Hello,

We build cells that print large plastic parts, such as boat moulds, furniture and formwork. The first customers are waiting, and we expect to sell 50 cells a year. Please design the machine itself: a six-axis robot arm with a pellet extruder, and the L-shaped table it prints on. The control cabinets are ours.

The arm should reach 3.2 m to its wrist and carry 125 kg on an ISO 9409-1-160 tool flange, because some customers will fit other tools. Halls differ, so it must be able to face any direction. From the end of one wing to the end of the other it should take no more than 4 s.

The table needs outer sides of at least 3 m and 2.2 m, and wings at least 1.1 m wide. It may be no higher than 800 mm, so that people can work on the parts, and one part may weigh 150 kg. The nozzle should reach the whole surface.

The extruder melts common pellets at up to 260 °C and 200 bar. Pellets arrive from a central store through a suction hose of 30 mm bore, 35 mm outside. Beads are about 10 mm wide and shouldn't wander by more than 2 mm. The extruder comes off for cleaning, and its nozzle must return within 0.5 mm without a new calibration.

The cells stand indoors, in dusty workshops, on ordinary concrete floors. Without cabinets, everything together should stay under 3 t. Supply is three-phase 400 V, and the cell has to pass ISO 10218.

This is a middle-priced product. It should be solid and easy to service, without costly extras.

Regards,
Head of product

**Design reasoning**

**Getting a long extruder over a wide table**

The extruder decides the geometry. With screw, drive and pellet receiver it is about 1.67 m tall. If I hang it in line with the flange, the wrist has to stand 1.87 m above the table, and the nozzle then reaches only about 2.8 m from axis 1. So I carry it upright across the flange, with its barrel 152 mm ahead and its nozzle 1,050 mm below.

I set the table at 720 mm, which puts the wrist at 1,770 mm. The links are 1,280 mm from shoulder to elbow and √(1,592² + 200²) = 1,604.5 mm from elbow to wrist. In line they span 2,884.5 mm. The shoulder lies 320 mm out from axis 1 and the lower arm leans forward to 85°, so the wrist reaches 320 + 1,280 × sin 85° + 1,604.5 = 3,200 mm, rounded up by less than 1 mm. A 330 mm pedestal lifts the shoulder to 1,110 mm. At table level the nozzle then gets to 320 + √(2,884.5² − 660²) + 352 = 3,480 mm. With the arm straight on the floor it would be 3,380 mm.

The lower arm steps sideways by 220 mm between its two hubs. That brings the forearm back over axis 1 and keeps the payload's sideways lever on the shoulder reducer small.

**Holding 125 kg at full stretch**

I estimate 270 kg for the lower arm, 175 kg for the elbow and 200 kg for forearm and wrist, the last centred 1.1 m ahead of axis 3. With everything level, axis 2 sees (270 × 0.6 + 175 × 1.28 + 200 × 2.38 + 125 × 3.22) × 9.81 = 12.4 kNm. A 30 Nm motor through a 192.4:1 cycloidal reducer gives 30 × 192.4 × 0.85 = 4.91 kNm, and the reducer takes 11.0 kNm at peak. It couldn't even hold the arm. A much larger reducer would add mass and cost, so I add a balancer behind the shoulder.

A gas cylinder would be smaller, but it needs its pressure checked. I choose three nested steel springs. Their rates are 27.5, 14.9 and 10.3 N/mm, so at 430 mm preload and 246 mm stroke they pull 52.7 × 676 = 36 kN. On a lever of 231 mm that is 8.2 kNm. The worst pose is then a lean of about 25° with the forearm level: 7.86 − 3.14 = 4.72 kNm. The motor has 4% more than that; through 171:1 it would have only 4.36 kNm.

The reducer is rated at 4.41 kNm for 6,000 h at 15 rpm, which is the arm's full 90°/s. At 4.72 kNm that becomes 6,000 × (4.41 / 4.72)^(10/3) = 4,800 h. A tool that keeps the arm moving like that for 500 h a year would take over nine years.

The other axes, with all 125 kg at the barrel's distance:

- **Axis 3** needs (200 × 1.1 + 125 × 1.94) × 9.81 = 4.5 kNm and has 4.9 kNm, from a second motor of the same type through 192.75:1.
- **Axis 1** carries no weight in its direction of turning, but swings about 3,700 kg m². Its reducer's 3,136 Nm gives 49°/s², so the 132° between the wings' ends take 2 × √(132 / 49) = 3.3 s. Its bearings take a tilting moment of up to 14.8 kNm at rest, which has to be confirmed with the supplier.
- **Axes 4 and 5** need 125 × 9.81 × 0.352 = 432 Nm and have 985 and 730 Nm.
- **Axis 6** has 344 Nm, which holds 125 kg up to 0.28 m off its axis.

Reducers 1, 2, 3 and 6 are bought with their own main bearings, so the castings need only a pilot and a screw circle. The arm's motors are bought with resolver and brake.

**Keeping the forearm hollow**

Wrist motors behind the elbow would need shafts through the forearm. I put motor 4 on the elbow and motor 5 on the wrist, each with two spur stages, and leave a 68 mm bore for the cables. The cost is gear play. At axis 5 the two output meshes have 0.03 mm each on a 93 mm radius. With the first stage that makes about 0.9 mm at the nozzle, 1.1 m away. The extruder's weight normally holds the flanks on one side. The gears I make for these axes are case-hardened 16MnCr5 with ground flanks, and countershafts and idlers are picked by tooth thickness.

**Melt pressure and a removable head**

A 35 mm screw at 200 bar pushes back with π/4 × 35² × 20 = 19 kN. A steep tapered bearing takes this into the lid of the drive case, in its own grease. Five 900 W bands heat the barrel, water cools the throat, and a 350 bar rupture plug protects the nozzle. The suction hose ends in a swivel cuff on the receiver.

The whole extruder leaves the adapter at four M12 screws. One dowel sits in a round hole and the other in a slot, 130 mm apart. Their 0.02 mm of play moves the nozzle by 0.02 / 130 × 1,050 = 0.16 mm.

**Stops and cables**

A fixed lug would stop axis 1 short of a full turn. Mine meets a pin that swings 35° each way, so the stop lies about 2° beyond ±180°. Axes 2 and 3 end on polyurethane buffers.

The arm's harness rises through a 90 mm tube in axis 1. Its 1,240 mm loop in the pedestal spreads the turn to 145° per metre. The extruder's cables and water hoses rise through the lower arm, with couplings at its bottom opening, and then run outside the forearm with the pellet hose. Each wrist axis has a loop of its own.

**Making fifty a year**

Fifty sets justify patterns for sand casting, but not dies. The arm's housings are ductile iron and the base is cast iron, cored hollow and milled only at seats and joints. The lower arm has 14 mm walls. Its side walls thicken to 40 mm beside the bottom opening, where they carry axis 1's torque. The forearm's middle piece and the gear covers are cast aluminium, which saves mass far from the shoulder.

Flat covers are laser-cut, shafts are turned, and the balancer's brackets and the stops are milled from bar. The pedestal is pipe between two plates, faced after welding and held by twelve M24 anchors. The table is welded 50 × 100 × 3 mm box section on ten levelling feet, with a 10 mm aluminium top.

**Assembly and service**

Reducer 1 joins frame and base first, and this turret goes on the pedestal. Motor 1, the axis 2 drive, the lower arm and the balancer follow. Elbow and wrist are built on the bench, then come harness, oil and covers, the extruder, and last the table. Each gear case has a fill and a drain plug. Six guarded buttons release the brakes by hand, and only while an enable button is held.

**Check against the brief**

- Reach of 3.2 m: met to the nearest millimetre, with nothing to spare.
- 125 kg: not shown yet, and all drives are to be tested. The masses are estimates, on which axis 3 has 8% in hand. Axis 2's motor has only 4% in hand in the worst pose, and its reducer runs 7% over its rated torque there, which costs life. If the arm weighs a tenth more than I estimate, the pose takes 5.2 kNm. That is 5,200 / 192.4 = 27 Nm at the motor to hold it and 27 / 0.85 = 32 Nm to lift it, briefly over the rated 30 Nm but under half the peak. With the extruder, about 80 kg, axis 2 stays within both ratings while printing. Before release the masses must be worked out from the model; if they come out more than a tenth higher, axis 2 needs a larger drive.
- Tool flange: met, with eleven M12 threads and a 12 mm dowel hole on a 160 mm circle.
- Any direction: met, ±180°.
- Wing to wing in 4 s: 3.3 s by calculation, to be tested.
- Table: met, with sides of 3,510 and 2,520 mm, wings of 1,220 mm and a height of 720 mm.
- 150 kg part: carried, but spread over one bay it bends the top by about 1.2 mm.
- Whole surface within reach: met at table height. The outer corner lies 3.47 m from axis 1, and the nozzle gets to 3.48 m. With the table 100 mm farther out, about 150 mm along each side there couldn't be printed. The near edges are at least 1.23 m from axis 1. With the lower arm leant back 65°, the nozzle comes in to 320 − 1,280 × sin 65° + 1,600 + 352 = 1,112 mm, and the balancer swings past at 0.83 m. Higher up the reach shrinks: from about 60 mm above the table the corner's tip is lost, and at 1 m the reach is 3.03 m. So only flat parts can fill the outer corner, and tall parts can't use it.
- 260 °C and 200 bar: designed for, to be tested.
- Pellet hose: met, with a clamp for its 35 mm outside and a swivel cuff on a 32 mm inlet tube.
- Bead within 2 mm: to be tested. The play of axis 5 alone can use 0.9 mm; that of the other axes and the arm's bending have still to be added up.
- Extruder back within 0.5 mm: 0.16 mm from the dowels, to be tested.
- Under 3 t: to be checked with the fence. Without it the estimate is 2.54 t, which leaves 460 kg.
- 400 V: met for the motors. Heaters and loader take 230 V, so please tell me whether the supply has a neutral; if not, the cabinet needs a transformer.
- ISO 10218: missed until the fence is there, then to be assessed. A safety scanner guards the table's corner. It doesn't see behind the arm, so a fence with an interlocked gate must close the open sides, at a distance still to be worked out.
- Dust: to be tested. Gear cases are sealed and the balancer breathes through a filter.
- Concrete floor: not shown. The anchors' pull in an emergency stop must be worked out and compared with what the slab can hold, and for that I need the slab's thickness and grade.
- Fifty a year: the processes suit it.
- Price: not costed.

Two points stay open, and one limit applies. The outer cables and the pellet hose bend tighter than I like at the very ends of the wrist's travel, so their loops must grow or the travel shrink. With the extruder fitted, axis 5 is held to ±95° to keep the barrel off the forearm. The axis 1 stop pin has no buffer and is replaced after a crash. At 110°/s it meets ½ × 3,700 × 1.92² = 6.8 kJ. Whether it and the buffers of axes 2 and 3 stop the arm at full speed and load must be calculated, and any that don't must be enlarged.

The model below doesn't yet have:

- **Fence and gate:** no release without them.

design.py (build123d, millimetres) builds the pieces and their assembly, and ends with product, the parts list, where each made piece names the folder of its shop programs. Its other words: bodies: what moves as one, the first standing still; joins: how the copies of a body hold; joints: a tree, each at 0 in the pose drawn; stops: copies that meet at the end of a range; loops: pins that close a linkage; couples: gears, screws, belts and cables; followers: pushed along until they touch; springs: their two ends; order: each copy with the way it comes from, and how far; show: about six seconds of the product at work; stands: false if it is held, hung or bolted down; mounted: what a wall, door or bench holds; pushed: stays until it is moved on; carries: the load of its use; yearly: how many are made in a year; spec: the ratings, loads, sizes and flows of such a product; drives: what moves each axis; tools: tool points with their payload; harnesses: wires and cables with their ends, holds and runs, cut to length; tolerances: datums, sizes and fits that matter, by piece. Part 1 of 6:

FILE: design.py
"""Large-format 3D printing robot: a six-axis arm (3.2 m, 125 kg) with a pellet extruder, at an L-shaped table."""
import math
from functools import cache
from typing import NamedTuple

from build123d import *


CUT = Mode.SUBTRACT
STOCK = 3  # machining stock on castings
LEAD_IN = 1  # chamfer at the mouth of each seat
PLAY = 0.05  # off each spigot that slides into its seat
TIGHT = 0.04  # on each shaft that is pressed into a made piece
GRIP = 0.03  # interference of each bearing ring and keyed hub
LIGHT_GRIP = 0.015  # of thin rings, and of what is drawn off again
SNUG = 0.02  # off the journals that slide through their bearings
BUSH_PLAY = 0.1  # off the shaft in each bush; pressing the bush in takes 0.025 of it
MESH_PLAY = 0.03  # backlash of each output mesh of the wrist; the runout of two ground gears takes 0.015 of it
REDUCER_PLAY = 0.1  # off the reducers' pilots
SHIM = 0.5  # chosen from 0.1 to 1 at assembly, to preload each pair of bearings
PITCH = {3: 0.5, 4: 0.7, 5: 0.8, 6: 1, 8: 1.25, 10: 1.5, 12: 1.75, 16: 2, 20: 2.5, 24: 3, 36: 2, 40: 2}
TAP_DRILL = {3: 2.5, 4: 3.3, 5: 4.2, 6: 5, 8: 6.8, 10: 8.5, 12: 10.2, 16: 14, 20: 17.5, 24: 21, 36: 34}
CLEARANCE = {3: 3.4, 4: 4.5, 5: 5.5, 6: 6.6, 8: 9, 10: 11, 12: 13.5, 16: 17.5, 24: 25}
COUNTERBORE = {8: 15, 10: 18, 12: 20, 16: 26}
DRILL_POINT = 118
TOOLING_HOLE = 8  # castings are screwed to the machine's table through these
CORD = 3  # O-rings
GROOVE = (2.4, 4)  # depth and width for that cord


# ---------------------------------------------------------------- planes and patterns

def up(z, x=0, y=0):
    return Plane((x, y, z), (1, 0, 0), (0, 0, 1))


def down(z, x=0, y=0):
    return Plane((x, y, z), (1, 0, 0), (0, 0, -1))


def near(y, x=0, z=0):
    return Plane((x, y, z), (1, 0, 0), (0, -1, 0))


def far(y, x=0, z=0):
    return Plane((x, y, z), (1, 0, 0), (0, 1, 0))


def fore(x, y=0, z=0):
    return Plane((x, y, z), (0, 1, 0), (1, 0, 0))


def aft(x, y=0, z=0):
    return Plane((x, y, z), (0, 1, 0), (-1, 0, 0))


def at(plane, point=(0, 0), height=0, turn=0):
    """The plane moved to one of its points, lifted, and turned about its normal."""
    return Plane(plane.location * Pos(*point, height) * Rot(0, 0, turn))


def flip(plane):
    return Plane(plane.origin, plane.x_dir, -plane.z_dir)


def polar(radius, angle, centre=(0, 0)):
    return (centre[0] + radius * math.cos(math.radians(angle)), centre[1] + radius * math.sin(math.radians(angle)))


def ring(pcd, count, first=0):
    return [polar(pcd / 2, first + 360 * k / count) for k in range(count)]


def corners(width, height, centre=(0, 0)):
    return [(centre[0] + i * width / 2, centre[1] + j * height / 2) for i in (-1, 1) for j in (-1, 1)]


CENTRE = [(0, 0)]


# ---------------------------------------------------------------- kinds of feature

class Holes(NamedTuple):
    """Holes into a face. kind: drill, ream, tap or flat; depth: of the full diameter or the thread; with_seats: made in one set-up with that face's seats."""
    plane: Plane
    points: list
    d: float
    depth: float
    kind: str = "drill"
    through: bool = True
    fine: float = 0
    with_seats: bool = False

    @property
    def pitch(self):
        return self.fine or PITCH[self.d]

    @property
    def drill(self):
        if self.kind == "tap":
            return self.d - self.fine if self.fine else TAP_DRILL[self.d]
        return self.d - 0.3 if self.kind == "ream" else self.d

    @property
    def drilled(self):
        if self.kind == "tap":
            return self.depth + 2 * self.pitch
        return self.depth + (1 if self.with_seats and not self.through else 0)

    def solids(self):
        r, core = self.d / 2, (self.drill if self.drilled > self.depth else self.d) / 2
        section = [(0, 0), (r, 0), (r, -self.depth), (0, -self.depth)]
        if not self.through and self.kind != "flat":
            point = core / math.tan(math.radians(DRILL_POINT / 2)) if self.drill <= 25 else 0
            section[3:] = [(core, -self.depth), (core, -self.drilled)] * (core < r) + [(0, -self.drilled - point)]
        hole = spun(section)
        return [at(self.plane, p).location * hole for p in self.points]


class Seat(NamedTuple):
    """A round seat with its lead-in, gauged and brought to H7 with the cutter's offset. rough: the opening that is there before it is cut."""
    plane: Plane
    d: float
    depth: float
    rough: float = 0
    lead: float = LEAD_IN

    def solids(self):
        r = self.d / 2
        mouth = [(r + self.lead, 0), (r, -self.lead)] if self.lead else [(r, 0)]
        return [self.plane.location * spun([(0, 0), *mouth, (r, -self.depth), (0, -self.depth)])]


class Slot(NamedTuple):
    """A short slot along the plane's x, in which a dowel bears on the two flanks only."""
    plane: Plane
    width: float
    length: float
    depth: float

    def solids(self):
        return [self.plane.location * plate(slot(self.width, self.length), -self.depth)]


class Land(NamedTuple):
    """A round or ring-shaped face, cut down to the plane."""
    plane: Plane
    d: float
    inner: float = 0
    stock: float = STOCK

    def solids(self):
        return [self.plane.location * plate(annulus(self.d, self.inner), self.stock + 0.5)]


class Facing(NamedTuple):
    """A joint face, cut down to the plane inside the hull of some circles; rim: its width, if it is open in the middle."""
    plane: Plane
    circles: list
    rim: float = 0

    def solids(self):
        return [self.plane.location * plate(hull(self.circles, 2), STOCK + 0.5)]


class Flank(NamedTuple):
    """A face cut by the side of an end mill, at x in the plane from y0 to y1; the stock lies toward -x."""
    plane: Plane
    x: float
    y0: float
    y1: float
    depth: float

    def solids(self):
        return [self.plane.location * plate(box(self.x - 2 * STOCK, self.y0, self.x, self.y1), -self.depth)]


class Journal(NamedTuple):
    """A stub that is milled round, down from the plane."""
    plane: Plane
    d: float
    depth: float

    def solids(self):
        r = self.d / 2
        return [self.plane.location * spun([(r - LEAD_IN, 0), (r + 18, 0), (r + 18, -self.depth), (r, -self.depth), (r, -LEAD_IN)])]


class Cheeks(NamedTuple):
    """The two inner faces of a fork, cut with a disc that goes in through the bore of the upper ear; the plane is the lower face."""
    plane: Plane
    d: float
    gap: float

    def solids(self):
        return [self.plane.location * plate(annulus(self.d), self.gap)]


class Screws(NamedTuple):
    """A screwed joint. The plane is the joint face and looks toward the heads; grip: from there to the heads."""
    plane: Plane
    points: list
    m: int
    length: float
    grip: float
    standard: str = "ISO4762"

    @property
    def engaged(self):
        return math.ceil(self.length - self.grip + 2 * PITCH[self.m])

    def tapped(self, plane=None, through=0):
        return Holes(plane or self.plane, self.points, self.m, through or self.engaged, "tap", bool(through))

    def clear(self, plane=None, sunk=0):
        return Holes((plane or self.plane).offset(self.grip + sunk), self.points, CLEARANCE[self.m], self.grip + sunk)

    def counterbores(self, plane, sunk):
        return Holes(plane.offset(self.grip + sunk), self.points, COUNTERBORE[self.m], sunk, "flat", False)

    def on(self, link):
        return [link * at(self.plane, p, self.grip).location * make_screw(self.standard, self.m, self.length) for p in self.points]


class Turned(NamedTuple):
    """A piece from the lathe: steps (diameter, z where it ends) from start upward, outside and inside."""
    start: float
    outside: list
    inside: list = []
    edge: float = 0.4

    @property
    def end(self):
        return self.outside[-1][1]

    def contour(self, inside=False):
        """Points (radius, z), with a chamfer on each outer corner."""
        steps, way = (self.inside, -1) if inside else (self.outside, 1)
        points, z0, c = [], self.start, self.edge
        for k, (d, z1) in enumerate(steps):
            r = d / 2
            rise = c if k == 0 else min(c, way * (r - steps[k - 1][0] / 2))
            fall = c if k == len(steps) - 1 else min(c, way * (r - steps[k + 1][0] / 2))
            points += [(r - way * rise, z0), (r, z0 + rise)] if rise > 0 else [(r, z0)]
            points += [(r, z1 - fall), (r - way * fall, z1)] if fall > 0 else [(r, z1)]
            z0 = z1
        return [p for p, q in zip(points, [None, *points]) if q is None or math.dist(p, q) > 1e-6]

    def build(self):
        spin(self.contour() + (self.contour(True) or [(0, self.start), (0, self.end)])[::-1])


class Gear(NamedTuple):
    """Involute spur teeth of 20 degrees from z0 to z1, one tooth on +x."""
    module: float
    teeth: int
    z0: float
    z1: float
    shift: float = 0
    thinned: float = 0
    fillet: float = 0  # width of the curve that the hob leaves at the root, where it is large

    @property
    def radius(self):
        return self.module * self.teeth / 2

    @property
    def tip_d(self):
        return self.module * (self.teeth + 2 + 2 * self.shift)

    @property
    def backlash(self):
        return self.thinned or 0.05 * self.module

    def cut(self):
        pressure = math.radians(20)
        base, top = self.radius * math.cos(pressure), self.tip_d / 2
        root = self.tip_d / 2 - 2.25 * self.module
        thickness = self.module * (math.pi / 2 + 2 * self.shift * math.tan(pressure)) - self.backlash

        def half(r):
            roll = math.acos(min(base / r, 1))
            return math.degrees(thickness / 2 / self.radius + math.tan(pressure) - pressure - math.tan(roll) + roll)

        foot = max(base, root)
        radii = [foot + (top - foot) * share for share in (0, 0.15, 0.4, 0.7, 1)]
        step, flare, edges = 360 / self.teeth, math.degrees(self.fillet / root), []
        for k in range(self.teeth):
            for side in (-1, 1):
                flank = [Vector(polar(r, k * step + side * half(r))) for r in radii]
                edges.append(Edge.make_spline(flank) if self.teeth < 30 else Edge.make_three_point_arc(*flank[::2]))
                if flare:
                    curve = [polar(root + rise * (foot - root), k * step + side * (half(foot) + share * flare)) for rise, share in ((0, 1), (0.35, 0.25))]
                    edges.append(Edge.make_three_point_arc(*curve, flank[0]))
                elif foot > root:
                    edges.append(Edge.make_line(polar(root, k * step + side * half(foot)), flank[0]))
            edges.append(Edge.make_line(polar(top, k * step - half(top)), polar(top, k * step + half(top))))
            edges.append(Edge.make_line(polar(root, k * step + half(foot) + flare), polar(root, (k + 1) * step - half(foot) - flare)))
        pad(annulus(2 * top + 2, 2 * root - 0.4), Plane.XY, self.z0, self.z1, CUT)
        pad(Face(Wire(edges), [Wire.make_circle(root - 1)]), Plane.XY, self.z0, self.z1)


def meshed(driver, angle, driven, bearing):
    """The angle of a gear that lies in direction bearing from its driver, so that tooth meets gap."""
    return bearing + 180 + (180 - (angle - bearing) * driver.teeth) / driven.teeth


class Motor(NamedTuple):
    """An AC servo motor: flange face on z = 0, shaft toward -z, sockets toward +x."""
    frame: float
    flange: float
    length: float
    cap_d: float
    cap: float
    pilot: float
    pcd: float
    m: int
    shaft_d: float
    shaft: float
    power_socket: float

    def screws(self, plane):
        return Screws(plane, ring(self.pcd, 4, 45), self.m, {6: 20, 8: 25, 12: 30}[self.m], self.flange)

    @property
    def sockets(self):
        """Mouths of the power and the resolver socket."""
        x, y = self.cap_d / 2 + 12, self.power_socket - 6
        return [(x, -y + 3, self.length + 16), (x, y + 2, self.length + 16)]


class Reducer(NamedTuple):
    """A cycloidal reducer with its own main bearings: output face on z = 0, body toward -z; without the crank gears at its back"""
    output_d: float
    body_d: float
    flange_d: float
    neck: float
    flange_back: float
    length: float
    bore: float
    case_screws: tuple  # circle, count, thread, length, grip
    output_screws: tuple
    ratio: float

    def case_joint(self, plane=Plane.XY):
        pcd, count, *screw = self.case_screws
        return Screws(plane.offset(-self.flange_back), ring(pcd, count, 180 / count), *screw)

    def output_joint(self, plane=Plane.XY):
        pcd, count, *screw = self.output_screws
        return Screws(plane, ring(pcd, count, 180 / count), *screw)

    def seat(self, plane, stock=15):
        """What the casting that holds the case needs; stock: the most that stands in the cored bore."""
        face = plane.offset(-self.flange_back)
        return [Land(face, self.flange_d + 6, self.body_d - 12),
                Seat(face, self.body_d, self.length - self.flange_back + 2, self.body_d - 2 * stock),
                self.case_joint(plane).tapped()]


class Clamp(NamedTuple):
    """A split clamp for one cable or several along x, standing on z = 0; its parts are one block"""
    bore: float
    height: float
    length: float = 30
    engaged: float = 9
    abreast: int = 1
    tiers: int = 1

    @property
    def bores(self):
        pitch = self.bore + 2
        return [(pitch * (i - (self.abreast - 1) / 2), self.height - pitch * (j - (self.tiers - 1) / 2)) for i in range(self.abreast) for j in range(self.tiers)]

    @property
    def reach(self):
        return self.bores[-1][0] + self.bore / 2

    @property
    def screw_length(self):
        return 5 * math.ceil((self.bores[0][1] + self.bore / 2 + 4 + self.engaged) / 5)

    @property
    def top(self):
        return self.screw_length - self.engaged

    def screws(self, plane):
        y = self.reach + 7
        return Screws(plane, [(0, -y), (0, y)], 6, self.screw_length, self.top)


# ---------------------------------------------------------------- axes

PEDESTAL_HEIGHT = 330
SHOULDER = (320, 780)  # axis 2, out from axis 1 and up from the foot
LOWER_ARM = 1280
ELBOW_OFFSET = 200
FOREARM = 1592
FLANGE_OFFSET = 200
POSE = (58, -7, 33, 0, -26, 0)
RANGES = ((-180, 180), (-65, 85), (-180, 70), (-300, 300), (-120, 120), (-300, 300))
TILT_LIMIT = 95  # while the extruder is fitted, the controller holds axis 5 to this, which keeps the long barrel off the forearm
SPEEDS = (110, 90, 90, 150, 120, 235)

# ---------------------------------------------------------------- drives

MAIN_MOTOR = Motor(190, 16, 205, 140, 55, 130, 215, 12, 32, 59, 23)
WRIST_MOTOR = Motor(130, 12, 200, 80, 40, 110, 145, 8, 24, 90, 17)
FLANGE_MOTOR = Motor(90, 10, 90, 70, 55, 70, 100, 6, 14, 35, 17)
SCREW_MOTOR = Motor(112, 12, 215, 100, 65, 80, 130, 8, 25, 75, 23)
PILOT_LENGTH, RESOLVER_D = 10, 52
DRIVE_SOCKETS = [(122, -15), (122, 18)]
KEYS = {14: (5, 2.3), 22: (6, 2.8), 24: (8, 3.3), 25: (8, 3.3), 28: (8, 3.3), 32: (10, 3.3)}  # DIN 6885: width, depth in the hub

REDUCER_1 = Reducer(330, 380, 440, 20, 80, 105, 138, (410, 16, 12, 45, 28), (240, 18, 16, 60, 36), 35.61)
REDUCER_2 = Reducer(280, 325, 370, 10, 60, 98, 62, (345, 24, 12, 50, 30), (230, 18, 16, 60, 35), 192.4)
REDUCER_3 = Reducer(253, 284, 325, 10, 53, 95, 62, (304, 16, 12, 45, 25), (200, 12, 16, 55, 30), 192.75)
REDUCER_6 = Reducer(110, 133, 160, 10, 36, 70, 26, (146, 12, 6, 25, 15), (78, 10, 8, 20, 7.5), 81)
MOTOR_2_BACK, MOTOR_3_BACK, MOTOR_WALL = 134, 129, 31  # flanges behind the output faces; their screws stay blind in this wall

CENTRE_GEAR, CENTRE_GEAR_BEARING = Gear(2.5, 134, -139, -117), (175, -38, -20)
PINION_1 = Gear(2.5, 26, -59, -35)
# A gear grinder outside finishes the wrist's hardened teeth to ISO 1328 grade 5; they run at fixed centres. Idlers and countershafts come in steps
# of 0.01 in tooth thickness, and each case takes those that suit its gauged centres.
MOTOR_PINION = Gear(1.5, 11, -90, -69, 0.4, 0.03)
COUNTER_WHEEL = Gear(1.5, 110, 46, 64, -0.4, 0.03)
COUNTER_PINION = Gear(3, 12, 3, 41, 0.3, MESH_PLAY / 2)
TUBE_GEAR = Gear(3, 83, 4, 40, -0.3, MESH_PLAY / 2)
IDLER = Gear(3, 30, 4, 40, -0.3, MESH_PLAY / 2, 1.2)
TILT_GEAR = Gear(3, 62, 4, 40, 0.3, MESH_PLAY / 2)
SCREW_GEAR = Gear(2.5, 52, -20, 10)
DRIVE_GEAR = Gear(2.5, 48, -20, 10)
FIRST_STAGE = MOTOR_PINION.radius + COUNTER_WHEEL.radius

# bearings, bushes and lip seals: bore, outside, width
TUBE_FRONT_BEARING, TUBE_REAR_BEARING = (140, 190, 32), (130, 180, 32)
COUNTER_BEARING, IDLER_BEARING, TILT_BEARING = (20, 47, 15.25), (35, 55, 36), (80, 110, 16)
COUNTER_CONE, COUNTER_CUP, COUNTER_RACE = 14, 12, (37.3, 13)  # ISO 355 2DB: their widths; the raceway's small diameter and its angle
EYE_BEARING, SCREW_BEARING = (50, 90, 23), (35, 62, 18)
# the screw's thrust, 19 kN at 200 bar, goes into a steep cone that runs in its own grease, between this seal and the cap: 26000 h at 100 rpm
THRUST_BEARING, THRUST_SEAL = (35, 80, 22.75), (50, 80, 8)
DECK_SEAL, TUBE_SEAL, SLEEVE_SEAL = (105, 130, 12), (165, 190, 13), (80, 100, 10)
TILT_SEAL, EYE_SEAL, SCREW_SEAL = (80, 100, 7), (62, 90, 8), (35, 55, 8)
ROD_BUSH, TRUNNION_BUSH, IDLER_SHIM = (60, 70, 40), (70, 80, 50), (35.2, 52, 1)
SHIMS = {"Tube": (130, 150), "Counter": (41, 47), "Tilt": (80, 90), "Thrust": (55, 62)}
OIL_PLUG, BESIDE_MOTOR = (12, 10, 1.5), 113  # thread, length, pitch; how far a plug sits from a main motor's axis
SMALL_PLUG = (8, 8, 1)  # the grease nipples have the same thread
BLANKING_PLUG = (10, 8, 1)
DOWEL = (12, 24)
DOWEL_SLIP, SLOT_PLAY = DOWEL[0] + 0.1, 1  # the holes that slide over a pair of dowels beside a spigot; along a dowel's slot


def dowel_slot(plane, point, toward, d, depth):
    """One dowel or pilot, at toward, places the piece; the second stands in this slot, and only keeps it from turning"""
    turn = math.degrees(math.atan2(toward[1] - point[1], toward[0] - point[0]))
    return Slot(at(plane, point, turn=turn), d + SNUG, d + SLOT_PLAY, depth)


def oil_port(plane, wall, plug=OIL_PLUG):
    return Holes(plane, CENTRE, plug[0], wall, "tap", fine=plug[2])


def blanked(holes, sunk=0):
    """Tooling holes that open into a closed room are tapped for plugs; sunk: how far the casting's face falls below their plane."""
    m, length, pitch = BLANKING_PLUG
    return Holes(holes.plane, holes.points, m, sunk + length, "tap", False, pitch)


def zero_hole(plane, point, depth, through=True):
    """Axes 1 to 3 are mastered with a gauge pin, which passes through both links at zero."""
    return Holes(plane, [point], 8, depth, "ream", through)


def zero_mark(plane):
    """Each wrist axis has a pair of marks, which stand in line at zero."""
    return Holes(plane, CENTRE, 3, 2, "drill", False)


TRUNK_CLAMP, WRIST_CLAMP, POST_CLAMP = Clamp(28, 43), Clamp(17, 18, 20), Clamp(28, 18, engaged=8)
SCREEN_CLAMP, AXIS_CLAMP, LOOP_CLAMP = Clamp(32, 42), Clamp(37, 24), Clamp(10, 12, 20)
CONDUIT_CLAMP, DRESS_CLAMP, HOSE_CLAMP = Clamp(41, 46, engaged=8), Clamp(18, 24.5), Clamp(35, 25.5)
PACK_CLAMP, ROW_CLAMP = Clamp(18, 37, engaged=8, abreast=2, tiers=2), Clamp(18, 18, engaged=8, abreast=4)
BUNDLE_CLAMP = Clamp(59, 34)  # it takes dress pack and pellet hose together

# ---------------------------------------------------------------- end stops

# axes 2 and 3: a lug of the lower arm presses a buffer, face on, against a steel block; the block's x runs round the axis
DAMPER, DAMPER_STUD, STOP_LUG, OVERRUN = (35, 30), (8, 10), 64, 4  # diameter and length; thread and length; width; gap at the end of the range
STOP_BLOCK_HEIGHT, DAMPER_AT, DAMPER_SLANT = 36, (54, -5, 19), 34
DAMPER_SEATS = [Plane((side * DAMPER_AT[0], *DAMPER_AT[1:]), (0, 0, 1), (side * polar(1, -DAMPER_SLANT)[0], polar(1, -DAMPER_SLANT)[1], 0)) for side in (1, -1)]
STOP_BLOCK_SCREWS, STOP_BLOCK_PIN = Screws(Plane.XY, [(-23, -3), (23, -3)], 16, 40, 19), [(0, -3)]
STOP_BLOCK_CUTS = [STOP_BLOCK_SCREWS.clear(sunk=17), STOP_BLOCK_SCREWS.counterbores(Plane.XY, 17),
                   Holes(up(STOP_BLOCK_HEIGHT), STOP_BLOCK_PIN, DOWEL[0], STOP_BLOCK_HEIGHT, "ream"),
                   *[Holes(seat, CENTRE, DAMPER_STUD[0], DAMPER_STUD[1] + 2, "tap", False) for seat in DAMPER_SEATS]]
LUG_RADII, ZERO_PIN_OFFSET = (210, 187), 18


def stop_seats(face, radius, low, high):
    """Where the two blocks stand on a face, beyond a lug that swings from the angle low to high."""
    x, y, _ = DAMPER_SEATS[0].offset(DAMPER[1]).origin + (0, radius)
    beyond = math.degrees(math.atan2(x, y) + math.asin((STOP_LUG / 2 + OVERRUN) / math.hypot(x, y)))
    return [at(face, polar(radius, angle), turn=angle - 90) for angle in (high + beyond, low - beyond)]


def stop_holes(seats):
    return [cut for seat in seats for cut in (STOP_BLOCK_SCREWS.tapped(seat), Holes(seat, STOP_BLOCK_PIN, DOWEL[0], DOWEL[1] / 2 + 1, "ream", False))]


# axis 1: a pin hangs from the frame; the base's lug swings it against its holder, 2 degrees beyond each end of the full turn
STOP_PIVOT, STOP_AXLE = fore(280, 0, 345), (20, 60)
STOP_PIN, STOP_SWING = (40, 105, 25), 35  # width, from the pivot to the centre of its tip, thickness; degrees each way
STOP_PIN_PLAY, STOP_HOLDER, STOP_HOLDER_DEPTH = 0.25, (-90, -47, 90, 28, 12), 45
STOP_PIN_OUTLINE = [(0, 0, STOP_PIN[0] / 2), (0, -STOP_PIN[1], STOP_PIN[0] / 2)]
STOP_PIN_CUTS = [Holes(up(STOP_PIN[2]), CENTRE, STOP_AXLE[0] + 0.5, STOP_PIN[2])]
STOP_POCKET = [(0, 2, STOP_PIN[0] / 2 - 1), *[(*polar(62, side * STOP_SWING - 90), STOP_PIN[0] / 2) for side in (-1, 1)]]
STOP_POCKET_DEPTH = STOP_PIN[2] + 2 * STOP_PIN_PLAY
STOP_HOLDER_SCREWS = Screws(STOP_PIVOT, [(side * x, y) for side in (-1, 1) for x, y in ((70, -30), (45, 6))], 16, 70, STOP_HOLDER_DEPTH)
STOP_HOLDER_CUTS = [STOP_HOLDER_SCREWS.clear(Plane.XY), Holes(up(STOP_HOLDER_DEPTH), CENTRE, STOP_AXLE[0], STOP_HOLDER_DEPTH - STOP_POCKET_DEPTH, "ream")]
BASE_LUG, BASE_LUG_TOP, BASE_LUG_CREST = (-307, -28, -234, 28, 8), 275, 26  # from its crest the lug falls away at the pin's slant, so they meet face on

# ---------------------------------------------------------------- pedestal

FLOOR_PLATE, TOP_PLATE, COLUMN = (900, 25), (860, 32), (610, 10)  # across, thickness
PLATE_OPENING, TOP_OPENING = 540, 390
COLUMN_HEIGHT = PEDESTAL_HEIGHT - FLOOR_PLATE[1] - TOP_PLATE[1]
ANCHOR_HOLES = Holes(up(FLOOR_PLATE[1]), corners(800, 800) + corners(800, 500) + corners(500, 800), CLEARANCE[24], FLOOR_PLATE[1])
JACK_HOLES = Holes(up(FLOOR_PLATE[1]), corners(670, 670), 20, FLOOR_PLATE[1], "tap")  # screws in these level the plate until it is grouted
FOOT_BOLTS = Screws(up(0), [polar(370, a + b) for a in (40, 120, 240, 320) for b in (-8, 8)], 24, 90, 60, "ISO4017")
FOOT_WASHER = (25, 44, 4)
FOOT_PINS, FOOT_PIN = [(0, -370), (0, 370)], (20, 50)
TOP_PLATE_CUTS = [Holes(down(-TOP_PLATE[1]), ring(TOP_OPENING + 26, 6), TOOLING_HOLE, TOP_PLATE[1] + STOCK), Land(up(0), TOP_PLATE[0] + 6, TOP_OPENING + 52),
                  FOOT_BOLTS.tapped(through=TOP_PLATE[1]), Holes(up(0), FOOT_PINS, FOOT_PIN[0], TOP_PLATE[1], "ream")]

# ---------------------------------------------------------------- base: z = 0 on the foot face

AXIS_1 = down(215)
FOOT = FOOT_BOLTS.grip - FOOT_WASHER[2]
BASE_SECTION = [(0, -STOCK), (425, -STOCK), (423, FOOT + 2, 12), (297, FOOT + 2, 14), (290, 178, 7), (277, 181, 4), (274, 214, 8), (258, 217, 4), (256, 245, 6),
                (232, 245, 8), (228, 225, 8), (0, 225)]
BASE_RIB, BASE_RIB_ANGLES = [(FOOT - 5, 270, 330, -19, 19, 10), (172, 270, 303, -14, 14, 8)], (0, 20, 60, 80, 100, 260, 280, 300, 340)  # z, x0, x1, y0, y1, corner
BASE_ROOM = [(0, -40), (230, -40), (222, 156, 30), (150, 156, 8), (146, 176, 5), (0, 176)]
TAIL_END, TAIL_TOP = -715, 170
TAIL_SECTION = [(-216, -STOCK), (216, -STOCK), (211, TAIL_TOP + STOCK), (-211, TAIL_TOP + STOCK)]
TAIL_FACE = [(-708, -210, 12), (-322, -210, 12), (-322, 210, 12), (-708, 210, 12)]
TUNNEL = (-192, 24, 192, 150, 16)
HATCH = (-680, -165, -350, 165, 20)
TIE_BAR, TIE_TONGUE, TIE_LEVELS = (-300, -200, -280, 200), (-295, -10, -250, 10, 4), (42, 56)
SCREEN_CLAMP_SEAT = up(TUNNEL[1], -410, -10)
BASE_COVER, CONNECTOR_PLATE, COVER_SHEET = (-708, -200, -320, 200, 10), (-208, -166, 208, -8, 6), 4
BASE_COVER_SCREWS = Screws(up(TAIL_TOP), [(x, y) for x in (-694, -515, -336) for y in (-182, 182)], 6, 12, COVER_SHEET)
CONNECTOR_SCREWS = Screws(aft(TAIL_END), [(y, z) for y in (-140, 0, 140) for z in (-159, -15)], 6, 12, COVER_SHEET)
EARTH_WASHER = (6.4, 12, 1.6)
EARTH_SCREW, BASE_EARTH = Screws(Plane.XY, CENTRE, 6, 10, EARTH_WASHER[2]), up(TUNNEL[1], -655, -135)
# the reducer traps this tube's flange, and an O-ring on its collar keeps the oil from the carrier's screws
CABLE_TUBE = Turned(-36, [(100 + TIGHT, -5), (150, 0), (REDUCER_1.bore - REDUCER_PLAY, 15), (DECK_SEAL[0], 173)], [(90, 173)], 1.5)
CABLE_TUBE_GROOVE = 5
EARTH_BAR, EARTH_BAR_SIZE, EARTH_PITCH = up(TUNNEL[1], -440, -135), (120, 9, 12), 9
EARTH_BAR_SCREWS = Screws(EARTH_BAR, [(-53, 0), (53, 0)], 4, 20, EARTH_BAR_SIZE[2])
DRAIN_1, ZERO_1 = polar(94, 140), polar(241, 200)
# a hose falls from this port to a union in the connector plate, so the oil of axis 1 is drained from outside
BASE_PORT, DRAIN_HOSE, DRAIN_AT = oil_port(at(AXIS_1, DRAIN_1, 39), 39), (12, 9), (-168, -46)  # the hose's outside and bore
DRAIN_NIPPLE, DRAIN_UNION, DRAIN_NUT = (19, 22), (20, 1.5, 14, 24), (26, 6)  # across flats, length; thread, pitch, length outside and inside; across flats, height
DRAIN_SEAT = at(aft(TAIL_END), DRAIN_AT)
DRAIN_OUTLET = oil_port(up(DRAIN_UNION[2]), OIL_PLUG[1] + 2)
BASE_TOOLING = Holes(up(225), ring(360, 4, 45), TOOLING_HOLE, 69)
BASE_BLANKS = [blanked(BASE_TOOLING)]
SCUPPER = Holes(Plane(Rot(0, 0, 105) * fore(259, 0, 231).location), CENTRE, 10, 39)  # it drains the trough round the reducer outward
BASE_CUTS = [
    BASE_TOOLING, *BASE_BLANKS, SCUPPER,
    Land(down(0), 856, 446), Land(AXIS_1.offset(36), 276, 204),
    Seat(up(225), REDUCER_1.output_d, 10, 90), Seat(up(215), 151, 5, 90, 0), Seat(up(210), 100, 35, 90), EARTH_SCREW.tapped(BASE_EARTH),
    *[Land(up(FOOT, *p), 50, 0, 2) for p in FOOT_BOLTS.points],
    Facing(up(TAIL_TOP), TAIL_FACE), Facing(down(0), TAIL_FACE),
    Holes(up(FOOT), FOOT_BOLTS.points, CLEARANCE[24], FOOT), Holes(up(FOOT + 2), FOOT_PINS, FOOT_PIN[0], FOOT + 2, "ream"),
    REDUCER_1.output_joint(AXIS_1).clear(), BASE_COVER_SCREWS.tapped(), CONNECTOR_SCREWS.tapped(), EARTH_BAR_SCREWS.tapped(),
    SCREEN_CLAMP.screws(SCREEN_CLAMP_SEAT).tapped(), BASE_PORT, zero_hole(up(245), ZERO_1, 16, False)]

# boards and sockets in the tail
POWER_SOCKET, SIGNAL_SOCKET = (-70, -70), (110, -70)
POWER_CUTOUT, POWER_FLANGE, SIGNAL_CUTOUT = (112, 36), (130, 32), 20
POWER_SOCKET_SCREWS = Screws(aft(TAIL_END - COVER_SHEET), corners(*POWER_FLANGE, POWER_SOCKET), 4, 8, 4)  # Han 24 B bulkhead
SIGNAL_SOCKET_SCREWS = Screws(aft(TAIL_END - COVER_SHEET), corners(25, 25, SIGNAL_SOCKET), 4, 8, 4)  # M23 flange socket
BOARD_THICKNESS, BOARD_MARGIN, BOARD_HOLE, STANDOFF = 1.6, 5, 3.2, (4.2, 12)
BOARD_SIZE = (150, 90)
BOARD_HOLES = corners(BOARD_SIZE[0] - 2 * BOARD_MARGIN, BOARD_SIZE[1] - 2 * BOARD_MARGIN) + [(0, -40), (0, 40)]
MEASURING_BOARD = down(TAIL_TOP + COVER_SHEET - STANDOFF[1], -560, 95)
BRAKE_BOARD = down(TAIL_TOP + COVER_SHEET - STANDOFF[1], -560, -95)
AXIS_BUTTONS, ENABLE_BUTTON, BUTTON_HOLE = [(-50 + 20 * k, -24) for k in range(6)], (50, 28), 14
BRAKE_BUTTONS = [*AXIS_BUTTONS, ENABLE_BUTTON]
BUTTON_GUARD, GUARD_SHEET, GUARD_WELL = (-76, -46, 76, 50, 10), 8, 22  # the caps lie 6.5 down in its wells
GUARD_SEAT = flip(BRAKE_BOARD.offset(-STANDOFF[1]))
GUARD_SCREWS = Screws(GUARD_SEAT, [(-62, 0), (62, 0)], 6, 12, GUARD_SHEET, "ISO7380")
BUS_HEADER, BATTERY_HEADER, RESOLVER_HEADERS = (-66, 18), (66, 22), [(-50 + 20 * k, -24) for k in range(6)]
BRAKE_SUPPLY_HEADER, BRAKE_HEADER, BRAKE_OHMS = (-67, -10), (0, 26), (27, 27, 27, 40, 40, 60)
BATTERY, BATTERY_SIZE = down(TAIL_TOP, -400, 110), (36, 66, 20)
BATTERY_SCREWS = Screws(BATTERY, [(0, -40), (0, 40)], 4, 8, 4)

# ---------------------------------------------------------------- balancer: origin between the trunnions, z along the rod

TRUNNION, BALANCER_Y = (-540, 630), -75
EAR_RADIUS = 235
EAR_ANGLE = math.degrees(math.atan2(TRUNNION[1] - SHOULDER[1], TRUNNION[0] - SHOULDER[0]))
EAR = polar(EAR_RADIUS, EAR_ANGLE)


def eye_centre(lean):
    return polar(EAR_RADIUS, EAR_ANGLE - lean, SHOULDER)


def stroke(lean):
    return math.dist(eye_centre(lean), TRUNNION) - math.dist(eye_centre(0), TRUNNION)


EYE_Z = math.dist(eye_centre(0), TRUNNION)
CAN_REAR, CAN_WALL, CAN_NOSE = -180, 385, 455
CAN_SECTION = [(0, CAN_REAR - STOCK), (210, CAN_REAR - STOCK), (210, -130, 10), (190, -122, 8), (190, 352, 3), (194, 358, 3),
               (194, 384, 8), (178, 404, 12), (128, 408, 8), (118, 428, 8), (90, 432, 6), (84, CAN_NOSE + STOCK), (0, CAN_NOSE + STOCK)]
CAN_ROOM = [(0, -260), (176, -260), (176, CAN_WALL, 5), (52, CAN_WALL), (52, 520), (0, 520)]
CAN_BOSS = aft(-200, 0, 110)
CAN_RIB, CAN_RIB_AT = [(0, -16), (184, -16), (195, -6, 4), (195, 6, 4), (184, 16), (0, 16)], up(140, 10)  # off centre, so it runs out toward the top
TRUNNION_FACE, BRACKET_WIDTH = 208, 50
CAN_COVER = (416, 10)
BREATHER = Holes(up(CAN_COVER[1]), CENTRE, 12, CAN_COVER[1], "tap", fine=1.5)
CAN_COVER_SCREWS = Screws(down(CAN_REAR), ring(386, 8, 22.5), 12, 30, CAN_COVER[1])
GUIDE_SCREWS = Screws(up(CAN_NOSE), ring(138, 6), 10, 30, 14)
CAN_TOOLING = [
    Holes(up(408), ring(290, 4, 45), TOOLING_HOLE, 24),
    *[Holes(side(sign * (TRUNNION_FACE + BRACKET_WIDTH)), CENTRE, TOOLING_HOLE, 84) for side, sign in ((near, -1), (far, 1))],
    *[Holes(side(sign * 190, 0, 300), CENTRE, TOOLING_HOLE, 16) for side, sign in ((near, -1), (far, 1))]]
CAN_BLANKS = [blanked(CAN_TOOLING[0], 2), *map(blanked, CAN_TOOLING[1:])]
CAN_CUTS = [
    *CAN_TOOLING, *CAN_BLANKS,
    Land(down(CAN_REAR), 426, 346), Land(up(CAN_NOSE), 176, 98), Seat(up(CAN_NOSE), 110, 71, 100),
    *[Journal(side(sign * (TRUNNION_FACE + BRACKET_WIDTH)), TRUNNION_BUSH[0] - BUSH_PLAY, BRACKET_WIDTH + 0.3) for side, sign in ((near, -1), (far, 1))],
    CAN_COVER_SCREWS.tapped(), GUIDE_SCREWS.tapped(), Holes(CAN_BOSS, CENTRE, 12, 14, "tap", False)]
GUIDE = Turned(-230, [(88, -70), (110 - PLAY, 0), (164, 14)], [(ROD_BUSH[1] - GRIP, -190), (63, -26), (ROD_BUSH[1] - GRIP, 14)], 1)
ROD_START, EYE_SHANK = -140, 110
ROD_LENGTH = round(EYE_Z) - EYE_SHANK - ROD_START
ROD = Turned(0, [(ROD_BUSH[0] - BUSH_PLAY, ROD_LENGTH), (33, ROD_LENGTH + 5), (36, ROD_LENGTH + 42)], [], 1.5)
PISTON_SECTION = [(0, -15), (24, -15, 3), (26, -25), (171, -25, 2), (172, -12), (171, 0, 1), (143, 0), (142, 6, 1), (116, 6), (115, 12, 1),
                  (93, 12), (92, 18, 2), (85, 18, 2), (83, 4, 3), (52, 4, 5), (50, 33), (27, 33), (26, 8, 2), (0, 8)]
PISTON_SEAT = 5
PISTON_SCREWS = Screws(down(0), ring(36, 4), 12, 35, 17)
PISTON_CUTS = [Holes(up(4), ring(132, 4), TOOLING_HOLE, 29), Land(up(30), 110), Seat(up(30), 60, 30 - PISTON_SEAT),
               Land(down(PISTON_SEAT - PISTON_SCREWS.grip), 58, 0, 13), PISTON_SCREWS.clear(down(PISTON_SEAT))]
# wire, outside, active coils, step on the piston; together they pull 23 kN with the arm upright and 36 kN with it flat
# tempered bar with ground ends, the middle one left-handed; the stress swings by 280 MPa at most
SPRINGS = {"outer": (28, 344, 7, 0), "middle": (22, 278, 9.25, 6), "inner": (18, 224, 11.5, 12)}
SPRING_PRELOAD = 430
EYE_WIDTH = 46
EYE_OUTLINE = [(0, 0, 62), (12 - EYE_SHANK, 20, 12), (12 - EYE_SHANK, -20, 12)]
EYE_GREASE = oil_port(Plane((*polar(62, 105), 0), (0, 0, 1), (*polar(1, 105), 0)), 18, SMALL_PLUG)  # it feeds the groove in the bearing's outer ring
EYE_CUTS = [Seat(up(EYE_WIDTH / 2), 83, EYE_WIDTH + 1, lead=0), Seat(up(EYE_WIDTH / 2), EYE_BEARING[1] - GRIP, (EYE_WIDTH + EYE_BEARING[2]) / 2, 80),
            Seat(down(-EYE_WIDTH / 2), EYE_SEAL[1], EYE_SEAL[2], 80), Holes(aft(-EYE_SHANK), CENTRE, 36, 46, "tap", False), EYE_GREASE]
EAR_GAP, EAR_OUTER, EAR_INNER = 50, -140, 32
EAR_PAD, EAR_PLAY = 70, 0.3  # the fork's two inner pads are faced, this much wider apart than bearing and spacers
EYE_SPACER = Turned(0, [(62, (EAR_GAP - EYE_BEARING[2]) / 2)], [(50.1, (EAR_GAP - EYE_BEARING[2]) / 2)])
# Three steps, so each seat grips only at the end of the way in. The largest clamps spacers and bearing against the inner ear,
# and the head stays clear of the outer one; a puller takes the thread in it
EYE_SHAFT = Turned(-112, [(45 - SNUG, -89.5), (EYE_BEARING[0] + LIGHT_GRIP, EAR_OUTER - BALANCER_Y + EAR_GAP / 2), (60 + LIGHT_GRIP, 0.5), (72, 12)], [(17.5, 12)], 1.5)
PULLER_THREAD = Holes(up(EYE_SHAFT.end), CENTRE, 20, 30, "tap")
EYE_SHAFT_SCREW = Screws(near(EAR_OUTER + 128, *EAR), CENTRE, 16, 180, 140)
BRACKET_FACE = 55
BRACKET_OUTLINE = [(BRACKET_FACE, -100, 3), (BRACKET_FACE, 100, 3), (-8, 100, 8), (-8, 58, 11), (-58, 46, 40), (-58, -46, 40), (-8, -58, 11), (-8, -100, 8)]
BRACKET_SCREWS = Screws(aft(BRACKET_FACE), [(-82, 0), (82, 0)], 16, 90, 63)
BRACKET_CUTS = [Seat(up(BRACKET_WIDTH / 2), TRUNNION_BUSH[1] - GRIP, BRACKET_WIDTH + 1), BRACKET_SCREWS.clear()]
BRACKET_PLANES = [side(BALANCER_Y + sign * (TRUNNION_FACE + BRACKET_WIDTH / 2), *TRUNNION) for side, sign in ((near, -1), (far, 1))]

# ---------------------------------------------------------------- frame: origin as the base, x along the arm

DECK, DECK_PADS = 385, 391
AXIS_2 = near(20, *SHOULDER)
MOTOR_1_BEARING = 105
MOTOR_1 = at(up(DECK_PADS), polar(CENTRE_GEAR.radius + PINION_1.radius, MOTOR_1_BEARING), turn=90)
MOTOR_2 = at(flip(AXIS_2.offset(-MOTOR_2_BACK)), turn=90)
DECK_SECTION = [(0, 292), (254, 292), (258, 296), (255, DECK, 22), (0, DECK)]
DECK_ROOM = [(0, 270), (187, 270), (187, 332), (200, 345), (200, 355), (193, 362), (55, 362), (55, 420), (0, 420)]
SHOULDER_SECTION = [(0, 77), (229, 77), (232, 80), (230, 112, 25), (175, 210), (167, 215), (0, 215)]
SHOULDER_ROOM = [(0, 60), (159.5, 60), (159.5, 118), (150, 124), (60, 124), (60, 157), (134, 157), (139, 162), (145, 210), (155, 220), (0, 220)]
TOWER_ROWS = [(325, 95, 200, -115, 130, 40), (385, 100, 285, -108, 195, 50), (440, 100, 358, -30, 208, 50), (495, 100, 410, 52, 208, 45),
              (560, 105, 440, 86, 206, 35), (630, 130, 460, 90, 196, 35), (700, 160, 470, 92, 170, 35)]  # z, x0, x1, y0, y1, corner
TOWER_ROOM = [(405, 122, 285, -55, 180, 30), (450, 122, 340, 15, 187, 30), (495, 122, 385, 78, 188, 25), (560, 126, 418, 104, 186, 20),
              (630, 152, 440, 108, 176, 20), (680, 172, 448, 110, 162, 20)]
HORN_FACE = TRUNNION[0] + BRACKET_FACE
OUTER_HORN = [(HORN_FACE - STOCK, -336, -280, 520, 738, 12), (-440, -336, -278, 468, 722, 16), (-365, -330, -268, 420, 565, 20),
              (-260, -298, -238, 352, 470, 24), (-140, -240, -178, 312, 405, 26), (-20, -225, -163, 305, 375, 26)]  # x, y0, y1, z0, z1, corner
INNER_HORN = [(HORN_FACE - STOCK, 520), (-440, 468, 150), (-215, 318, 150), (-130, 305), (-130, 372), (-200, 410, 200), (-365, 565, 250), (-440, 728, 40),
              (HORN_FACE - STOCK, 738)]
INNER_HORN_SIDES, HORN_EDGE = (128, 186), 12
TOWER_WINDOW = far(214, 225, 478)
TOWER_COVER = (-95, -62, 95, 62, 18)
TOWER_COVER_SCREWS = Screws(TOWER_WINDOW, corners(166, 100), 6, 12, COVER_SHEET)
SHOULDER_FACE = near(77, *SHOULDER)
SHOULDER_STOPS = stop_seats(SHOULDER_FACE, LUG_RADII[0], 90 - RANGES[1][1], 90 - RANGES[1][0])
RAIL_SCREWS = Screws(near(-340, -415, 495), [(-28, 0), (28, 0)], 12, 45, 30)
RESTING_PADS = [(-40, 195), (25, 70)]  # the casting lies on these and the rail's pad to be milled

RAIL_BAR, RAIL_START, RAIL_RUN, RAIL_BEND, RAIL_RETURN = RAIL_SCREWS.grip, (-465, -355, 495), 880, 90, 90
RAIL_SEAT = Plane(Pos(RAIL_START).inverse() * RAIL_SCREWS.plane.location)
RAIL_CUTS = [RAIL_SCREWS.clear(RAIL_SEAT)]
GUIDE_BRACKET_SCREWS = Screws(up(DECK_PADS, 78), [(0, -22), (0, 22)], 6, 16, 6)
GUIDE_BRACKET = (GUIDE_BRACKET_SCREWS.grip, 66, AXIS_CLAMP.height, 88, 48)  # sheet, width, upright from the axis, foot's end, height
AXIS_CLAMP_SEAT = at(aft(AXIS_CLAMP.height, 0, 29), turn=-90)
GUIDE_BRACKET_TAPS = AXIS_CLAMP.screws(AXIS_CLAMP_SEAT).tapped(through=GUIDE_BRACKET[0])
DECK_CLAMP = up(DECK_PADS, 95, -195)
FRAME_PORTS = [oil_port(up(DECK, -140, 20), 23), *[oil_port(at(MOTOR_2, (side * BESIDE_MOTOR, 0)), MOTOR_WALL) for side in (-1, 1)]]
FRAME_CUTS = [
    Holes(up(DECK), [polar(232, a) for a in (73, 180, 262, 315)], TOOLING_HOLE, 94),
    Holes(SHOULDER_FACE, [polar(212, a) for a in (45, 90, 135)], TOOLING_HOLE, 76),
    *REDUCER_1.seat(AXIS_1, 6), *REDUCER_2.seat(AXIS_2, 10),
    Land(up(DECK_PADS), 186, 104), Seat(up(DECK_PADS), DECK_SEAL[1], DECK_SEAL[2], 106), Land(DECK_CLAMP, 66),
    Facing(MOTOR_1, [(*p, 22) for p in ring(222, 4, 45)]), Seat(MOTOR_1, MAIN_MOTOR.pilot, PILOT_LENGTH + 1, 76),
    Land(MOTOR_2, 262, 114), Seat(MOTOR_2, MAIN_MOTOR.pilot, MOTOR_WALL, 116),
    *[Flank(p.offset(30), BRACKET_FACE, -125, 125, 60) for p in BRACKET_PLANES],
    *[BRACKET_SCREWS.tapped(Plane(p.location * BRACKET_SCREWS.plane.location)) for p in BRACKET_PLANES],
    MAIN_MOTOR.screws(MOTOR_1).tapped(), MAIN_MOTOR.screws(MOTOR_2).tapped(),
    Flank(at(down(292), turn=180), -STOP_PIVOT.origin.X, -96, 96, 83), STOP_HOLDER_SCREWS.tapped(),
    Holes(STOP_PIVOT, CENTRE, STOP_AXLE[0], STOP_AXLE[1] - STOP_HOLDER_DEPTH + 1, "ream", False),
    zero_hole(down(292), (ZERO_1[0], -ZERO_1[1]), 94), zero_hole(SHOULDER_FACE, (ZERO_PIN_OFFSET, LUG_RADII[0]), 16, False),
    *stop_holes(SHOULDER_STOPS), RAIL_SCREWS.tapped(), TOWER_COVER_SCREWS.tapped(), GUIDE_BRACKET_SCREWS.tapped(),
    TRUNK_CLAMP.screws(DECK_CLAMP).tapped(), *FRAME_PORTS]
PINION_1_BLANK = Turned(PINION_1.z0, [(PINION_1.tip_d, PINION_1.z1), (52, -14)], [(MAIN_MOTOR.shaft_d - GRIP, -14)])

# ---------------------------------------------------------------- lower arm: origin on axis 2, z along the arm

ARM_WALL, ARM_BEVEL, ARM_CROWN, ARM_EDGE = 14, 42, 3.5, 8  # wall
HUB_REACH = 200  # how far from a hub the walls stay thick
ROOT_WALL, ROOT_TAPER = 40, 1 / 7  # the side walls that carry axis 1's torque past the bottom opening, and their run-out
ARM_ROWS = [(-40, 150, 95, -104, 16), (70, 178, 110, -108, 16), (185, 203, 120, -116, 22), (340, 196, 118, -128, 32),
            (540, 187, 120, -178, -14), (735, 186, 128, -240, -92), (895, 196, 146, -290, -156), (1035, 206, 166, -320, -192),
            (1145, 210, 176, -333, -205), (1240, 196, 165, -335, -206), (1330, 165, 135, -335, -206)]  # z, half width, half face, outer y, inner y
LOWER_HUB, UPPER_HUB = near(20), near(-200, 0, LOWER_ARM)
HUBS = [(LOWER_HUB, REDUCER_2, 165, 136, 62), (UPPER_HUB, REDUCER_3, 187, 121, 48)]  # face, reducer, radius, pocket radius, rim
HUB_RECESS = 6
LOWER_HOOD, LOWER_HOOD_SLANT = [(-44, -260), (-44, 90, 60), (-84, 168, 20), (-200, 172), (-200, -260)], 12
UPPER_HOOD, UPPER_HOOD_CENTRE = [(0, 45), (250, 45, 30), (290, 150), (0, 150)], 170
STOP_LUGS = [far(73, 0, LUG_RADII[0]), far(-154, 0, LOWER_ARM - LUG_RADII[1])]
ARM_BOSS_FACE, ARM_BOSS_AT = near(-248, 0, 738), [(-92, 0), (92, 0)]
ARM_BOSSES = [at(ARM_BOSS_FACE, point) for point in ARM_BOSS_AT]
ARM_PADS = [near(-336, x, 1080) for x in (-66, 60)]
ARM_PAD_HOLES = [(0, -30), (0, 30)]
HOOD_PAD, FRONT_BOSS = at(near(-124, 48, 210), turn=-LOWER_HOOD_SLANT), fore(195, -165, 765)
LOWER_CLAMPS = [at(LOWER_HUB, (x, 45), 35, 90) for x in (-40, 30)]
# Dress pack and trunk are clamped to a bar, which they draw into the arm; it is screwed to the two bosses from outside
CLAMP_BAR, CLAMP_BAR_BOSS, CLAMP_BAR_DEPTH = (204, 30, 8), 24, 32  # the inner bosses' diameter; their face below the outer ones
CLAMP_BAR_SCREWS = Screws(ARM_BOSS_FACE.offset(-CLAMP_BAR_DEPTH), ARM_BOSS_AT, 8, 40, CLAMP_BAR_DEPTH, "ISO7380")
BAR_CLAMPS = [at(up(CLAMP_BAR[2], x), turn=90) for x in (-30, 57)]
CLAMP_BAR_TAPS = [joint.tapped(through=CLAMP_BAR[2]) for joint in (
    CLAMP_BAR_SCREWS._replace(plane=up(CLAMP_BAR[2])), ROW_CLAMP.screws(BAR_CLAMPS[0]), POST_CLAMP.screws(BAR_CLAMPS[1]))]
INNER_EAR = near(BALANCER_Y + EAR_GAP / 2, *EAR)
ARM_EARTH = at(LOWER_HUB, (-70, -45), 35)
ARM_CUTS = [
    Holes(ARM_BOSS_FACE.offset(2), ARM_BOSS_AT, TOOLING_HOLE, 40), Holes(far(-85, 0, 738), ARM_BOSS_AT, TOOLING_HOLE, 40),
    Holes(near(-124, 0, 210), CENTRE, TOOLING_HOLE, 30), Holes(STOP_LUGS[0], CENTRE, TOOLING_HOLE, 90),
    *[cut for hub, reducer, *_ in HUBS for cut in (
        Seat(flip(hub.offset(-HUB_RECESS)), reducer.output_d, HUB_RECESS),
        Land(hub.offset(reducer.output_screws[4]), reducer.output_screws[0] + 26),
        reducer.output_joint(hub).clear())],
    Land(near(EAR_OUTER, *EAR), 76), Seat(near(EAR_OUTER, *EAR), round(EYE_SHAFT.outside[2][0]), 44),
    Seat(INNER_EAR.offset(STOCK), round(EYE_SHAFT.outside[0][0]), 23 + STOCK, lead=0), Cheeks(INNER_EAR, EAR_PAD + 6, EAR_GAP + EAR_PLAY),
    *[zero_hole(lug, (ZERO_PIN_OFFSET, 0), 90) for lug in STOP_LUGS],
    *[Holes(flip(lug.offset(-across)), [(ZERO_PIN_OFFSET, 0)], 10, 31) for lug, across in zip(STOP_LUGS, (197, 178))],
    Holes(EYE_SHAFT_SCREW.plane.offset(15), CENTRE, CLEARANCE[16], 15, "drill", False), EYE_SHAFT_SCREW.tapped(through=44),
    *[Holes(p, ARM_PAD_HOLES, 12, 32, "tap") for p in ARM_PADS], Holes(FRONT_BOSS, CENTRE, 12, 24, "tap"), EARTH_SCREW.tapped(ARM_EARTH),
    *[clamp.screws(p).tapped() for clamp, p in zip((TRUNK_CLAMP, PACK_CLAMP), LOWER_CLAMPS)], CLAMP_BAR_SCREWS.clear()]

# ---------------------------------------------------------------- gear cases of axes 4 and 5: z = 0 on the joint face

CASE_FLOOR, CASE_DEPTH, CASE_WALL, CASE_RIM, CASE_FLANGE, CASE_DRAFT = 25, 67, 7, 23, 7, 3  # walls
CASE_PIN = (6, 16)
CUP_GRIPS = LIGHT_GRIP, TIGHT  # of the countershafts' cups in the iron floors and in the aluminium covers, which lose 0.02 when warm


class GearCase(NamedTuple):
    circles: list  # their hull is the room for the gears
    counter: tuple
    motor_bearing: float
    screws: list
    pins: list  # the far one, then that by the countershaft

    @property
    def motor(self):
        return polar(FIRST_STAGE, self.motor_bearing, self.counter)

    def motor_plane(self, plane, turn=0):
        return at(flip(at(plane, self.motor, -CASE_FLOOR)), turn=turn)

    def joint(self, plane):
        return Screws(plane, self.screws, 6, 16, CASE_FLANGE)

    def bearing_seat(self, plane, grip, shim=0):
        _, cup, width = COUNTER_BEARING
        return [Seat(plane, cup - grip, width + shim), Seat(plane.offset(-width - shim), SHIMS["Counter"][0], 3, lead=0)]

    def floor_cuts(self, plane):
        motor = self.motor_plane(plane)
        return [Facing(plane, [(x, y, r + CASE_RIM) for x, y, r in self.circles]), *self.bearing_seat(at(plane, self.counter), CUP_GRIPS[0], SHIM),
                Land(motor, 168, 98), Seat(at(plane, self.motor), WRIST_MOTOR.pilot, CASE_FLOOR + 1, 100), Seat(motor, WRIST_MOTOR.pilot, 2, 100),
                self.joint(plane).tapped(), Holes(plane, self.pins, CASE_PIN[0], 9, "ream", False, with_seats=True),
                WRIST_MOTOR.screws(motor).tapped()]

    def cover_cuts(self):
        far_pin, near_pin = [(x, -y) for x, y in self.pins]
        return [Facing(down(0), [(x, -y, r + CASE_RIM) for x, y, r in self.circles[::-1]], CASE_RIM), self.joint(Plane.XY).clear(),
                *self.bearing_seat(down(CASE_DEPTH, *self.counter), CUP_GRIPS[1]),
                Holes(down(0), [near_pin], CASE_PIN[0], CASE_FLANGE, "ream", with_seats=True), dowel_slot(down(0), far_pin, near_pin, CASE_PIN[0], CASE_FLANGE + 0.5)]


def rim_points(circles, angles):
    """Points on the middle of a cover's rim: for each circle, the directions in which they lie."""
    return [polar(r + CASE_RIM - 7.5, a, (x, y)) for (x, y, r), some in zip(circles, angles) for a in some]


# ---------------------------------------------------------------- elbow housing: origin on axis 3, x along the forearm

AXIS_3 = near(-200)
MOTOR_3 = flip(AXIS_3.offset(-MOTOR_3_BACK))
TUBE_AXIS = fore(0, 0, ELBOW_OFFSET)
ELBOW_REAR, ELBOW_FRONT, ELBOW_RADIUS = -245, 190, 205
GEARS_4 = aft(ELBOW_REAR, 0, ELBOW_OFFSET)
COUNTER_4_BEARING = -30
ROOM_4 = [(0, 0, 134), (123, -71, 94), (211, -48, 72)]
CASE_4 = GearCase(ROOM_4, polar(TUBE_GEAR.radius + COUNTER_PINION.radius, COUNTER_4_BEARING), 15,
                  rim_points(ROOM_4, [(62, 110, 158, 206, 254), (282,), (305, 0, 55)]), rim_points(ROOM_4, [(182,), (), (28,)]))
MOTOR_4 = CASE_4.motor_plane(GEARS_4, -90)
ELBOW_RING = [(0, -150), (ELBOW_RADIUS, -150, 5), (203, -122, 18), (152, -68, 14), (0, -68)]
ELBOW_RING_ROOM = [(0, -170), (139, -170), (139, -108), (130, -101), (60, -101), (60, -60), (0, -60)]
ELBOW_BARREL = [(0, -240), (114, -240), (114, -170, 40), (95, -115, 40), (95, 100, 30), (116, 128, 20), (114, ELBOW_RADIUS, 3), (0, ELBOW_RADIUS)]
